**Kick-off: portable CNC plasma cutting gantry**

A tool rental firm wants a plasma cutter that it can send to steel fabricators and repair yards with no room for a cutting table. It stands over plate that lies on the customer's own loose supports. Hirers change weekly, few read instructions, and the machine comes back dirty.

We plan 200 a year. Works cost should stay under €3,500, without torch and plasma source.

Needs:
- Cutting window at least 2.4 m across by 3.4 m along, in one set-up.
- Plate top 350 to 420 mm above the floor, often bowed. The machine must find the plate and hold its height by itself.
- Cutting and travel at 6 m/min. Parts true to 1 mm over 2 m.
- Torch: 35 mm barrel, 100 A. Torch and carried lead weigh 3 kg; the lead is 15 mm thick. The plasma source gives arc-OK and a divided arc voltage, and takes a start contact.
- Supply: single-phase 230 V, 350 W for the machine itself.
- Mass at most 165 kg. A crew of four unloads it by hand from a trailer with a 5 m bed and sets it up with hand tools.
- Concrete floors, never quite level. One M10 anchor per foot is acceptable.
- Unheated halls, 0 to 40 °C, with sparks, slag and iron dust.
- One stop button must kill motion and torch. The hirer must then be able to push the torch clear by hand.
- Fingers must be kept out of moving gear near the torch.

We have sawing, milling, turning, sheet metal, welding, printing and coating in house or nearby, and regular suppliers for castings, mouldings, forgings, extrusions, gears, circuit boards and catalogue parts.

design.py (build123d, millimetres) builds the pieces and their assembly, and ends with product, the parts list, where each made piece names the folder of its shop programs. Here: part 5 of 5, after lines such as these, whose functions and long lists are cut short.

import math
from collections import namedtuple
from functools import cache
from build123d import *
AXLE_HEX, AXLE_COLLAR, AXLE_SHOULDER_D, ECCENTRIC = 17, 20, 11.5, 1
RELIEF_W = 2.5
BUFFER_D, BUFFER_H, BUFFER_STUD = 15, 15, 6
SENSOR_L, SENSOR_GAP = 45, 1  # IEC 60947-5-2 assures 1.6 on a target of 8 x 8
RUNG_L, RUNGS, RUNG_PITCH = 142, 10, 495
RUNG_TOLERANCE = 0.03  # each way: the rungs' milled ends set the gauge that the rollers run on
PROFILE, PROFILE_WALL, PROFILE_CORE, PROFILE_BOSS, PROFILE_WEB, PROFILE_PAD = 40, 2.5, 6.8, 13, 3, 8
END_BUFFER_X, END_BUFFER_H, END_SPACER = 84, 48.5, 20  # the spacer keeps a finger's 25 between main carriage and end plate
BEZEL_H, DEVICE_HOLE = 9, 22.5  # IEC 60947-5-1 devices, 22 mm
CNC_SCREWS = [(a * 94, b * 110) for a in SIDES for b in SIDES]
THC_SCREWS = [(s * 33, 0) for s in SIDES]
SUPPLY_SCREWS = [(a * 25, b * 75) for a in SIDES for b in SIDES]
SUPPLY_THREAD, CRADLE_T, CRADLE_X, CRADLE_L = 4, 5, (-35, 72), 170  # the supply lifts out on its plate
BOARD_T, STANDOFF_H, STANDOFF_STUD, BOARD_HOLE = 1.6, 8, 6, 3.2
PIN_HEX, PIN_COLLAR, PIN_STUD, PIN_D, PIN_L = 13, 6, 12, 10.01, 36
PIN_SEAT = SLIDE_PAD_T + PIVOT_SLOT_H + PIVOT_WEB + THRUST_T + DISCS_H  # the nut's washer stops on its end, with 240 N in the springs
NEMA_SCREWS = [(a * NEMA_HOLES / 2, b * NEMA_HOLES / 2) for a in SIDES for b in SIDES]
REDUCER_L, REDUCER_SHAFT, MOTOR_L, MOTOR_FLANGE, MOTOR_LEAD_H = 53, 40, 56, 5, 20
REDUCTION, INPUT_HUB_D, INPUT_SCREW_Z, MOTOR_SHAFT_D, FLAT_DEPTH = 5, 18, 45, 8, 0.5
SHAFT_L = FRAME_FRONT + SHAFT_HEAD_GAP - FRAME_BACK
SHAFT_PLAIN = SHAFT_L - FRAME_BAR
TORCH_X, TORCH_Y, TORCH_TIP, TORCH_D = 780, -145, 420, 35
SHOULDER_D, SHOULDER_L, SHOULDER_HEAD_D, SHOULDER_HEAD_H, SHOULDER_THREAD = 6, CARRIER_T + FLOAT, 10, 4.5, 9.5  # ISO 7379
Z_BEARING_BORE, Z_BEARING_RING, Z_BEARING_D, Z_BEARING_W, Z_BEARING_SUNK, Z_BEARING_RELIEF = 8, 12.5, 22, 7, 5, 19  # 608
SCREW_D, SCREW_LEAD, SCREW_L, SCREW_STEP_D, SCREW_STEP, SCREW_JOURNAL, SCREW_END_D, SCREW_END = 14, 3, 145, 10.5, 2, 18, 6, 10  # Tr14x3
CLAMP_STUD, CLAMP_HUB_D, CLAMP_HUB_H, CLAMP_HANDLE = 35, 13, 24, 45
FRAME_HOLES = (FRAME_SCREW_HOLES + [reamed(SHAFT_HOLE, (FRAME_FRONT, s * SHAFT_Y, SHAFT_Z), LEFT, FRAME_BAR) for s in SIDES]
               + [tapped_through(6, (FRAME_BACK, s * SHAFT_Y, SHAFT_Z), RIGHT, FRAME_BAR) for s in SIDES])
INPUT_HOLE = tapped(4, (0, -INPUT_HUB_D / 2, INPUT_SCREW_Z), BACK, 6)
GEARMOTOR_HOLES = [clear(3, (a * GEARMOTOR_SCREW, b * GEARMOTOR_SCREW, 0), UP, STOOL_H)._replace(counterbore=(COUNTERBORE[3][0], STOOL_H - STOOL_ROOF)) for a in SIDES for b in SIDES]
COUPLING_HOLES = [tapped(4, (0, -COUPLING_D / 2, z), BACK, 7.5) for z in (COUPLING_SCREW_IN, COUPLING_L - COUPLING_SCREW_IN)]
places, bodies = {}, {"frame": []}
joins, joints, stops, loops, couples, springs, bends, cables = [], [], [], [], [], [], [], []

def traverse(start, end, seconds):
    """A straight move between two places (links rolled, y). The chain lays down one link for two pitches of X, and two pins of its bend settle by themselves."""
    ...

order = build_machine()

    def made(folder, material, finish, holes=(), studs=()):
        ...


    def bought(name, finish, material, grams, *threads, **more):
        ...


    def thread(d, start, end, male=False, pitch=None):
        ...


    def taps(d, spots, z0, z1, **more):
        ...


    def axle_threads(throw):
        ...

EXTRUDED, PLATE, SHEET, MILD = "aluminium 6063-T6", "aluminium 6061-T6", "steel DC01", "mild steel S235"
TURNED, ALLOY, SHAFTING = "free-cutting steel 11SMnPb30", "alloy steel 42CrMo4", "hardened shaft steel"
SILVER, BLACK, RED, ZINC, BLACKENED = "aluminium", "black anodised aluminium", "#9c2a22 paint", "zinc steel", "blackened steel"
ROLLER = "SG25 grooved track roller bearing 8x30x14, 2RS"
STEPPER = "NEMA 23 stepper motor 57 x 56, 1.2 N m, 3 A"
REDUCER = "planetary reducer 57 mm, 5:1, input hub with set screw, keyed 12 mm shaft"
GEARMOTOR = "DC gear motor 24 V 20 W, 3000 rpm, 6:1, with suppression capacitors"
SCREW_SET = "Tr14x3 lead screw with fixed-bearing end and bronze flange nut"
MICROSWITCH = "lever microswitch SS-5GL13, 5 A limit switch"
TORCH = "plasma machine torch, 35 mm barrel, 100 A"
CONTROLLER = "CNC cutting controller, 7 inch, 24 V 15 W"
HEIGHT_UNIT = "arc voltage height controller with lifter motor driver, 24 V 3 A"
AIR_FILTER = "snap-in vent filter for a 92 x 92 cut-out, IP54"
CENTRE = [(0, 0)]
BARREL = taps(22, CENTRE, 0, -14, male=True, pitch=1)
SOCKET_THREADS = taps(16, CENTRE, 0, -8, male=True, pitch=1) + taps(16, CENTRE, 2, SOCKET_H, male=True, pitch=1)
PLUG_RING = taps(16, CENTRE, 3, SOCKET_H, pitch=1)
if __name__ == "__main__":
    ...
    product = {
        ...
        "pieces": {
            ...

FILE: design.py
            "Chain tray": made("chain_tray", EXTRUDED, "black paint"),
            "Bracket top": made("bracket_top", MILD, "dark grey paint"),
            "Bracket leg": made("bracket_leg", MILD, "dark grey paint"),
            "Pivot block": made("pivot_block", PLATE, SILVER),
            "Pivot pin": made("pivot_pin", TURNED, ZINC, studs=taps(10, CENTRE, RELIEF_W, PIN_STUD, male=True) + taps(8, CENTRE, -PIN_SEAT - RELIEF_W, -PIN_L, male=True)),
            "Slide pad": made("slide_pad", "PTFE", "white plastic"),
            "Fixed axle": made("fixed_axle", ALLOY, ZINC, studs=axle_threads(0)),
            "Eccentric axle": made("eccentric_axle", ALLOY, ZINC, studs=axle_threads(ECCENTRIC)),
            "Wiper holder": made("wiper_holder", SHEET, ZINC),
            "Wiper felt": made("wiper_felt", "felt", "grey felt"),
            "Drive frame": made("drive_frame", PLATE, SILVER, FRAME_HOLES),
            "Motor slide": made("motor_slide", PLATE, SILVER),
            "Guide shaft": made("guide_shaft", TURNED, BLACKENED, studs=taps(6, CENTRE, -SHAFT_PLAIN - RELIEF_W, -SHAFT_L, male=True)),
            "Mesh spring": made("mesh_spring", "spring steel", BLACKENED),
            "Pinion": made("pinion", "steel C45", BLACKENED),
            "Pinion guard": made("pinion_guard", PLATE, SILVER),
            "Base plate": made("base_plate", PLATE, SILVER),
            "Supply plate": made("supply_plate", PLATE, SILVER),
            "Stop block": made("stop_block", PLATE, SILVER),
            "Housing": made("housing", SHEET, RED),
            "Housing front": made("housing_front", SHEET, RED),
            "Housing back": made("housing_back", SHEET, RED),
            "Panel": made("panel", "aluminium 5052-H32", SILVER),
            "Interface board": made("interface_board", "FR4", "green plastic"),
            "Outboard plate": made("outboard_plate", PLATE, SILVER),
            "Outboard cheek": made("outboard_cheek", PLATE, SILVER),
            "Outboard cover": made("outboard_cover", SHEET, RED),
            "Outboard cover end": made("outboard_cover_end", SHEET, RED),
            "Carriage plate": made("carriage_plate", PLATE, BLACK),
            "End shield": made("end_shield", SHEET, RED),
            "Carriage floor": made("carriage_floor", SHEET, RED),
            "Motor shelf": made("motor_shelf", PLATE, BLACK),
            "Chain bracket": made("chain_bracket", SHEET, RED),
            "Socket bracket": made("socket_bracket", SHEET, ZINC),
            "Torch cover": made("torch_cover", SHEET, RED),
            "Torch cover side": made("torch_cover_side", SHEET, RED),
            "Torch holder": made("torch_holder", SHEET, RED),
            "Lifter board": made("lifter_board", "FR4", "green plastic"),
            "Lifter base": made("lifter_base", PLATE, BLACK),
            "Lifter top plate": made("lifter_top_plate", PLATE, BLACK),
            "Lifter bottom plate": made("lifter_bottom_plate", PLATE, BLACK),
            "Lifter rod": made("lifter_rod", SHAFTING, "chrome"),
            "Nut block": made("nut_block", PLATE, BLACK),
            "Torch block": made("torch_block", PLATE, BLACK),
            "Limit cam": made("limit_cam", "acetal (POM)", "black plastic"),
            "Motor stool": made("motor_stool", PLATE, BLACK),
            "Lifter tube": made("lifter_tube", "stainless steel 304", "stainless steel"),
            "Tube bush": made("tube_bush", "acetal (POM)", "black plastic"),
            "Clamp arm": made("clamp_arm", PLATE, SILVER),
            "Clamp cap": made("clamp_cap", PLATE, SILVER),
            "Corner bracket": bought("die-cast corner bracket for 40 mm profile", SILVER, "aluminium", 50),
            "Slot nut M8": bought("T-slot nut M8 for 8 mm slot", ZINC, "steel", 11, *taps(8, CENTRE, 2.5, -5)),
            "Slot nut M6": bought("T-slot nut M6 for 8 mm slot", ZINC, "steel", 12, *taps(6, CENTRE, 2.5, -5)),
            "Tube cap": bought("push-in end cap for 30 x 4 tube", "black rubber", "TPE", 3),
            "Buffer": bought("rubber buffer 15 x 15 with M4 stud", "black rubber", "rubber", 5, *taps(4, CENTRE, 0, -BUFFER_STUD, male=True)),
            "Buffer spacer": bought("hexagon spacer M4 x 20, male and female", ZINC, "steel", 8,
                                    *taps(4, CENTRE, 0, -STANDOFF_STUD, male=True), *taps(4, CENTRE, END_SPACER, END_SPACER - 8)),
            "Filter grille": bought(AIR_FILTER, "black plastic", "ABS V0", 50),
            "Filter mat": bought(AIR_FILTER, "grey felt", "filter foam", 3),
            "Roller hub": bought(ROLLER, "steel", "steel", 11),
            "Roller": bought(ROLLER, "steel", "steel", 46),
            "Slide bush": bought("plain bearing bush 8x10x8, ISO 3547", "bronze", "bronze", 2),
            "Block bush": bought("plain bearing bush 10x12x15, ISO 3547", "bronze", "bronze", 4),
            "Ball bushing": bought("linear ball bushing LM10LUU, 10x19x55", "steel", "steel", 60),
            "Thrust washer": bought("PTFE-lined thrust washer 10x20x1.5", "steel", "steel", 3),
            "Disc springs": bought("two disc springs 20 x 10.2 x 0.5, DIN 2093", BLACKENED, "spring steel", 2),
            "Pivot bearing": {"bought": "BEARING 6000"},
            "Screw bearing inner ring": {"bought": "BEARING 608"},
            "Screw bearing outer ring": {"bought": "BEARING 608"},
            "Reducer case": bought(REDUCER, SILVER, "aluminium", 480, *taps(5, NEMA_SCREWS, 0, 12), *taps(5, NEMA_SCREWS, REDUCER_L, REDUCER_L - 12)),
            "Reducer output": bought(REDUCER, "steel", "steel", 190),
            "Reducer input": bought(REDUCER, "steel", "steel", 45, thread(4, INPUT_HOLE.at, (0, FLAT_DEPTH - MOTOR_SHAFT_D / 2, INPUT_SCREW_Z))),
            "Stepper stator": bought(STEPPER, "black paint", "steel", 500),
            "Stepper rotor": bought(STEPPER, "steel", "steel", 210),
            "Gearmotor": bought(GEARMOTOR, "dark grey paint", "steel", 380, *taps(3, [h.at[:2] for h in GEARMOTOR_HOLES], 0, 8)),
            "Gearmotor shaft": bought(GEARMOTOR, "steel", "steel", 30),
            "Coupling": bought("flexible beam coupling 18 x 25, bores 6 and 8", SILVER, "aluminium", 13, *[thread(4, h.at, (0, -2, h.at[2])) for h in COUPLING_HOLES]),
            "Lead screw": bought(SCREW_SET, "steel", "steel", 150, *taps(8, CENTRE, Z_BEARING_W - 2, SCREW_JOURNAL, male=True)),
            "Lead nut": bought(SCREW_SET, "bronze", "bronze", 55),
            "Chain link": bought("drag chain link 25 x 50, R75", "black plastic", "PA6-GF30", 33),
            "Chain pin": bought("drag chain pivot pin 12 x 7", "white plastic", "acetal (POM)", 1.1),
            "Chain anchor": bought("drag chain inner end link 25 x 50, with strain relief comb", "black plastic", "PA6-GF30", 25),
            "Chain head": bought("drag chain outer end link 25 x 50, pivoting, with strain relief comb", "black plastic", "PA6-GF30", 25),
            "Torch body": bought(TORCH, "#8d9088 plastic", "phenolic laminate", 620),
            "Torch cap": bought(TORCH, "black plastic", "phenolic laminate", 40),
            "Torch nozzle": bought(TORCH, "copper", "copper", 15),
            "Torch boot": bought(TORCH, "black rubber", "rubber", 25),
            "Controller": bought(CONTROLLER, "black plastic", "ABS V0", 1500, *taps(4, CNC_SCREWS, 0, BEZEL_H - 1)),
            "Controller keypad": bought(CONTROLLER, "#9fb0bb plastic", "PET", 60),
            "Controller screen": bought(CONTROLLER, "#cfe6f2 plastic", "PC", 40),
            "Height controller": bought(HEIGHT_UNIT, "black plastic", "ABS V0", 240, *taps(4, THC_SCREWS, 0, BEZEL_H - 1)),
            "Height keypad": bought(HEIGHT_UNIT, "#9fb0bb plastic", "PET", 8),
            "Emergency stop button": bought("emergency stop button 22 mm, latching, two normally closed contacts, 6 A", "red plastic", "PA6 V0", 45, *BARREL),
            "Main switch": bought("rotary main switch 22 mm, two-pole, 230 V 10 A", "black plastic", "PA6 V0", 40, *BARREL),
            "Release button": bought("latching push button switch 22 mm, 24 V 3 A", "black plastic", "PA6 V0", 30, *BARREL),
            "Start button": bought("push button switch 22 mm, 24 V 3 A, with LED pilot lamp 0.5 W", "white plastic", "PC V0", 30, *BARREL),
            "Panel ring nut": bought("panel nut M22x1", "black plastic", "PA6", 2, *taps(22, CENTRE, 0, 5, pitch=1)),

            "Power supply": bought("enclosed power supply 230 V to 24 V 350 W, with fan", SILVER, "aluminium", 760, *taps(4, SUPPLY_SCREWS, 0, SUPPLY_THREAD)),
            "Stepper driver": bought("stepper driver DM542, 24 V 4.2 A", "black paint", "aluminium", 230),
            "Fused terminal": bought("shrouded mains terminal block with fuse, 230 V T4 A", "grey plastic", "PA6 V0", 30),
            "Mains filter": bought("mains filter 230 V 6 A", ZINC, "steel", 90),
            "Stop relay": bought("DC power relay 30 A with mirror contact, coil 24 V 2 W", "black plastic", "PBT-GF30 V0", 70),
            "Brake clamp": bought("regeneration clamp for a 24 V drive supply, 27 V 10 A, with its resistor", SILVER, "aluminium", 80),
            "Limit sensor": bought("inductive home and limit switch M8, range 2, 24 V NPN", "nickel", "brass", 18, *taps(8, CENTRE, 0.5, SENSOR_L - 4, male=True, pitch=1)),
            "Microswitch": bought(MICROSWITCH, "green plastic", "PBT-GF30", 2),
            "Switch lever": bought(MICROSWITCH, "stainless steel", "stainless spring steel 301", 0.2, flexible=True),
            "Lifter socket": bought("GX16 panel socket, four pins, 5 A", "nickel", "brass", 10, *SOCKET_THREADS),
            "Lifter plug": bought("GX16 cable plug, four pins, 5 A", "nickel", "brass", 18, *PLUG_RING),
            "X motor socket": bought("GX16 panel socket, five pins, 5 A", "nickel", "brass", 10, *SOCKET_THREADS),
            "X motor plug": bought("GX16 cable plug, five pins, 5 A", "nickel", "brass", 18, *PLUG_RING),
            "Limits socket": bought("GX16 panel socket, six pins, 5 A", "nickel", "brass", 10, *SOCKET_THREADS),
            "Limits plug": bought("GX16 cable plug, six pins, 5 A", "nickel", "brass", 18, *PLUG_RING),
            "Socket nut": bought("panel nut M16x1", "nickel", "brass", 3, *taps(16, CENTRE, 0, 3, pitch=1)),
            "Mains plug": bought("earthed mains plug 230 V 16 A", "black plastic", "PVC", 50),
            "Plasma plug": bought("plasma interface plug, seven pins", "black plastic", "PA6", 20),
            "Torch connector": bought("plasma torch central connector plug, 100 A", "black plastic", "PA6", 160),
            "Ring lug": bought("crimp ring terminal M4", "tin", "copper", 1),
            "Gland M16": {"bought": "GLAND M16"},
            "Gland M12": {"bought": "GLAND M12"},
            "Gland nut M16": bought("gland locknut M16x1.5", "nickel", "brass", 4, *taps(16, CENTRE, 0, 4, pitch=1.5)),
            "Gland nut M12": bought("gland locknut M12x1.5", "nickel", "brass", 3, *taps(12, CENTRE, 0, 4, pitch=1.5)),
            "Housing grommet": bought("rubber grommet 8 x 11 x 1.5", "black rubber", "rubber", 0.5),
            "Beam grommet": bought("rubber grommet 8 x 11 x 3.5", "black rubber", "rubber", 0.5),
            "Duct grommet": bought("rubber grommet 8 x 11 x 2", "black rubber", "rubber", 0.5),
            "Standoff": bought("hexagon spacer M3 x 8, male and female", "brass", "brass", 2, *taps(3, CENTRE, 0, -STANDOFF_STUD, male=True), *taps(3, CENTRE, STANDOFF_H, 2)),
            "Clinch nut M4": {"bought": "CLINCH M4"},
            "Earth stud": {"bought": "STUD M4x12"},
            "Dowel 6x20": {"bought": "ISO2338 6x20"},
            "Washer M8": {"bought": "ISO7089 M8"},
            "Toothed washer M4": bought("toothed lock washer M4, DIN 6798 A", ZINC, "spring steel", 0.15),  # drawn flat, without its teeth
            "Locknut M8": {"bought": "ISO7040 M8"},
            "Sensor nut": {"bought": "ISO4035 M8x1"},
            "Locknut M5": {"bought": "ISO7040 M5"},
            "Nut M4": {"bought": "ISO4032 M4"},
            "Button screw M3x6": {"bought": "ISO7380 M3x6"},
            "Button screw M4x8": {"bought": "ISO7380 M4x8"},
            "Button screw M4x12": {"bought": "ISO7380 M4x12"},
            "Button screw M4x16": {"bought": "ISO7380 M4x16"},
            "Button screw M4x30": {"bought": "ISO7380 M4x30"},
            "Button screw M5x12": {"bought": "ISO7380 M5x12"},
            "Button screw M5x16": {"bought": "ISO7380 M5x16"},
            "Button screw M6x20": {"bought": "ISO7380 M6x20"},
            "Cap screw M2x10": {"bought": "ISO4762 M2x10"},
            "Cap screw M3x12": {"bought": "ISO4762 M3x12"},
            "Cap screw M4x55": {"bought": "ISO4762 M4x55"},
            "Cap screw M5x16": {"bought": "ISO4762 M5x16"},
            "Cap screw M5x20": {"bought": "ISO4762 M5x20"},
            "Cap screw M5x25": {"bought": "ISO4762 M5x25"},
            "Cap screw M6x12": {"bought": "ISO4762 M6x12"},
            "Cap screw M6x16": {"bought": "ISO4762 M6x16"},
            "Clamp lever": bought("adjustable clamping lever 45 mm with M6 x 35 stud", "black paint", "steel", 50, *taps(6, CENTRE, 0, -CLAMP_STUD, male=True)),
            "Cap screw M8x16": {"bought": "ISO4762 M8x16"},
            "Cap screw M8x25": {"bought": "ISO4762 M8x25"},
            "Countersunk screw M3x12": {"bought": "ISO10642 M3x12"},
            "Countersunk screw M3x16": {"bought": "ISO10642 M3x16"},
            "Countersunk screw M4x8": {"bought": "ISO10642 M4x8"},
            "Countersunk screw M5x20": {"bought": "ISO10642 M5x20"},
            "Shoulder screw": bought("shoulder screw 6 x 20, M5, ISO 7379", BLACKENED, "steel", 8, *taps(5, CENTRE, -SHOULDER_L, -SHOULDER_L - SHOULDER_THREAD, male=True)),
            "Set screw M4x5": {"bought": "ISO4026 M4x5"},
            "Set screw M6x6": {"bought": "ISO4026 M6x6"},
        },
        "bodies": bodies,
        "joins": joins,  # set screws, guide shafts and the screws on the gantry also have thread lock
        "joints": joints,
        "stops": stops,  # a mesh stops on whichever length of rack its pinion is over; the one as drawn is named
        "loops": loops,
        "couples": couples,  # each pinion runs on over all the butted lengths of its rack; one length is named
        "springs": springs,
        "bends": bends,
        # At 100 mm/s a stepper turns 400 rpm and gives 0.7 N m: 250 N at the rack.
        # Y has such a drive on each rail, homed apart and then stepped together; only the main one and its force are listed
        # The lifter's 0.3 N m at 500 rpm gives 25 mm/s, and its screw locks itself.
        "drives": [
            {"joint": "y", "by": ["Stepper stator-1", "Stepper rotor-1"], "rated": 250, "peak": 400, "speed": 100},
            {"joint": "x", "by": ["Stepper stator-3", "Stepper rotor-3"], "rated": 250, "peak": 400, "speed": 100},
            {"joint": "z", "by": ["Gearmotor-1", "Gearmotor shaft-1"], "rated": 120, "peak": 200, "speed": 25},
        ],
        "tools": [{"on": "Torch nozzle-1", "at": [TORCH_X, TORCH_Y, TORCH_TIP], "payload_kg": 3}],
        # 230 V, 2 A: plug, gland, fused terminal, main switch, filter, supply. Earth goes to the base plate, the housing, the panel and the supply.
        # 24 V drives, 9 A: supply, stop relay, three drivers, and the brake clamp, which takes what a pushed motor generates. Driver 1 feeds the outboard
        #   motor through the beam, driver 2 the main motor, driver 3 the X motor through duct, chain and five-pin plug. Each takes its own step,
        #   direction and enable from the controller and returns its alarm, on which all axes stop.
        # 24 V control, 2 A: supply, interface board, and from it controller, height controller, the buttons and four limit sensors:
        #   one on each rail, so that homing squares the beam, and two on the torch carriage by the six-pin plug.
        # Stop button: one contact drops the stop relay and its latch, the other the height controller, the torch-start relay and the controller's run input.
        # Start button: sets the latch and lights up, but only if the stop relay's mirror contact shows that it had opened.
        # Release button: opens the run line, so that torch and lifter are dead and the controller halts and disables the drivers; the gantry can then be pushed.
        # Lifter, 24 V, 1 A: height controller, chain, four-pin plug, lifter board, two limit switches with diodes, gearmotor; pins 1 and 2 are the contact switch.
        # Plasma source: start contact, arc-OK and divided arc voltage by the plasma plug; torch lead and earth lead through duct and chain.
        #   The height controller tells the controller when it has pierced, and the controller holds the height at corners.
        "cables": cables,  # a lead of several cores is drawn as one, and they are laid before the covers close
        "order": order,
        "show": [
            {"move": {"z": 20}, "seconds": 0.5},
            *traverse((0, 0), (-3, -500), 0.9),
            {"move": {"z": -38}, "seconds": 0.7},
            *traverse((-3, -500), (7, -500), 1.2),
            {"move": {"y": 600}, "seconds": 1.2, "steady": True},
            *traverse((7, 600), (-3, -500), 1.4),
            {"move": {"z": 0}, "seconds": 0.3},
            *traverse((-3, -500), (0, 0), 0.6),
        ],
        "tolerances": {
            "Rung": {"datums": [[0, (PROFILE - PROFILE_PAD) / 2, -RUNG_L / 2]], "features": [{"at": [0, (PROFILE - PROFILE_PAD) / 2, RUNG_L / 2], "place": RUNG_TOLERANCE}]},
            # Beam, bracket and base plate are a marked set: bolted up square, their dowel holes are drilled and reamed through both pieces to the press size.
            # Once they are parted, those of the beam and the legs are opened to 6 H7.
            "together": [["Bracket top", "Beam"], ["Base plate", "Bracket leg"]],
        },
        "stands": False,
        "mounted": [name for name in bodies["frame"] if name.startswith("Foot-")],  # by one M10 floor anchor each, which is not drawn
        "spec": {"grams": 147000, "volts": 230, "watts": 350},
    }
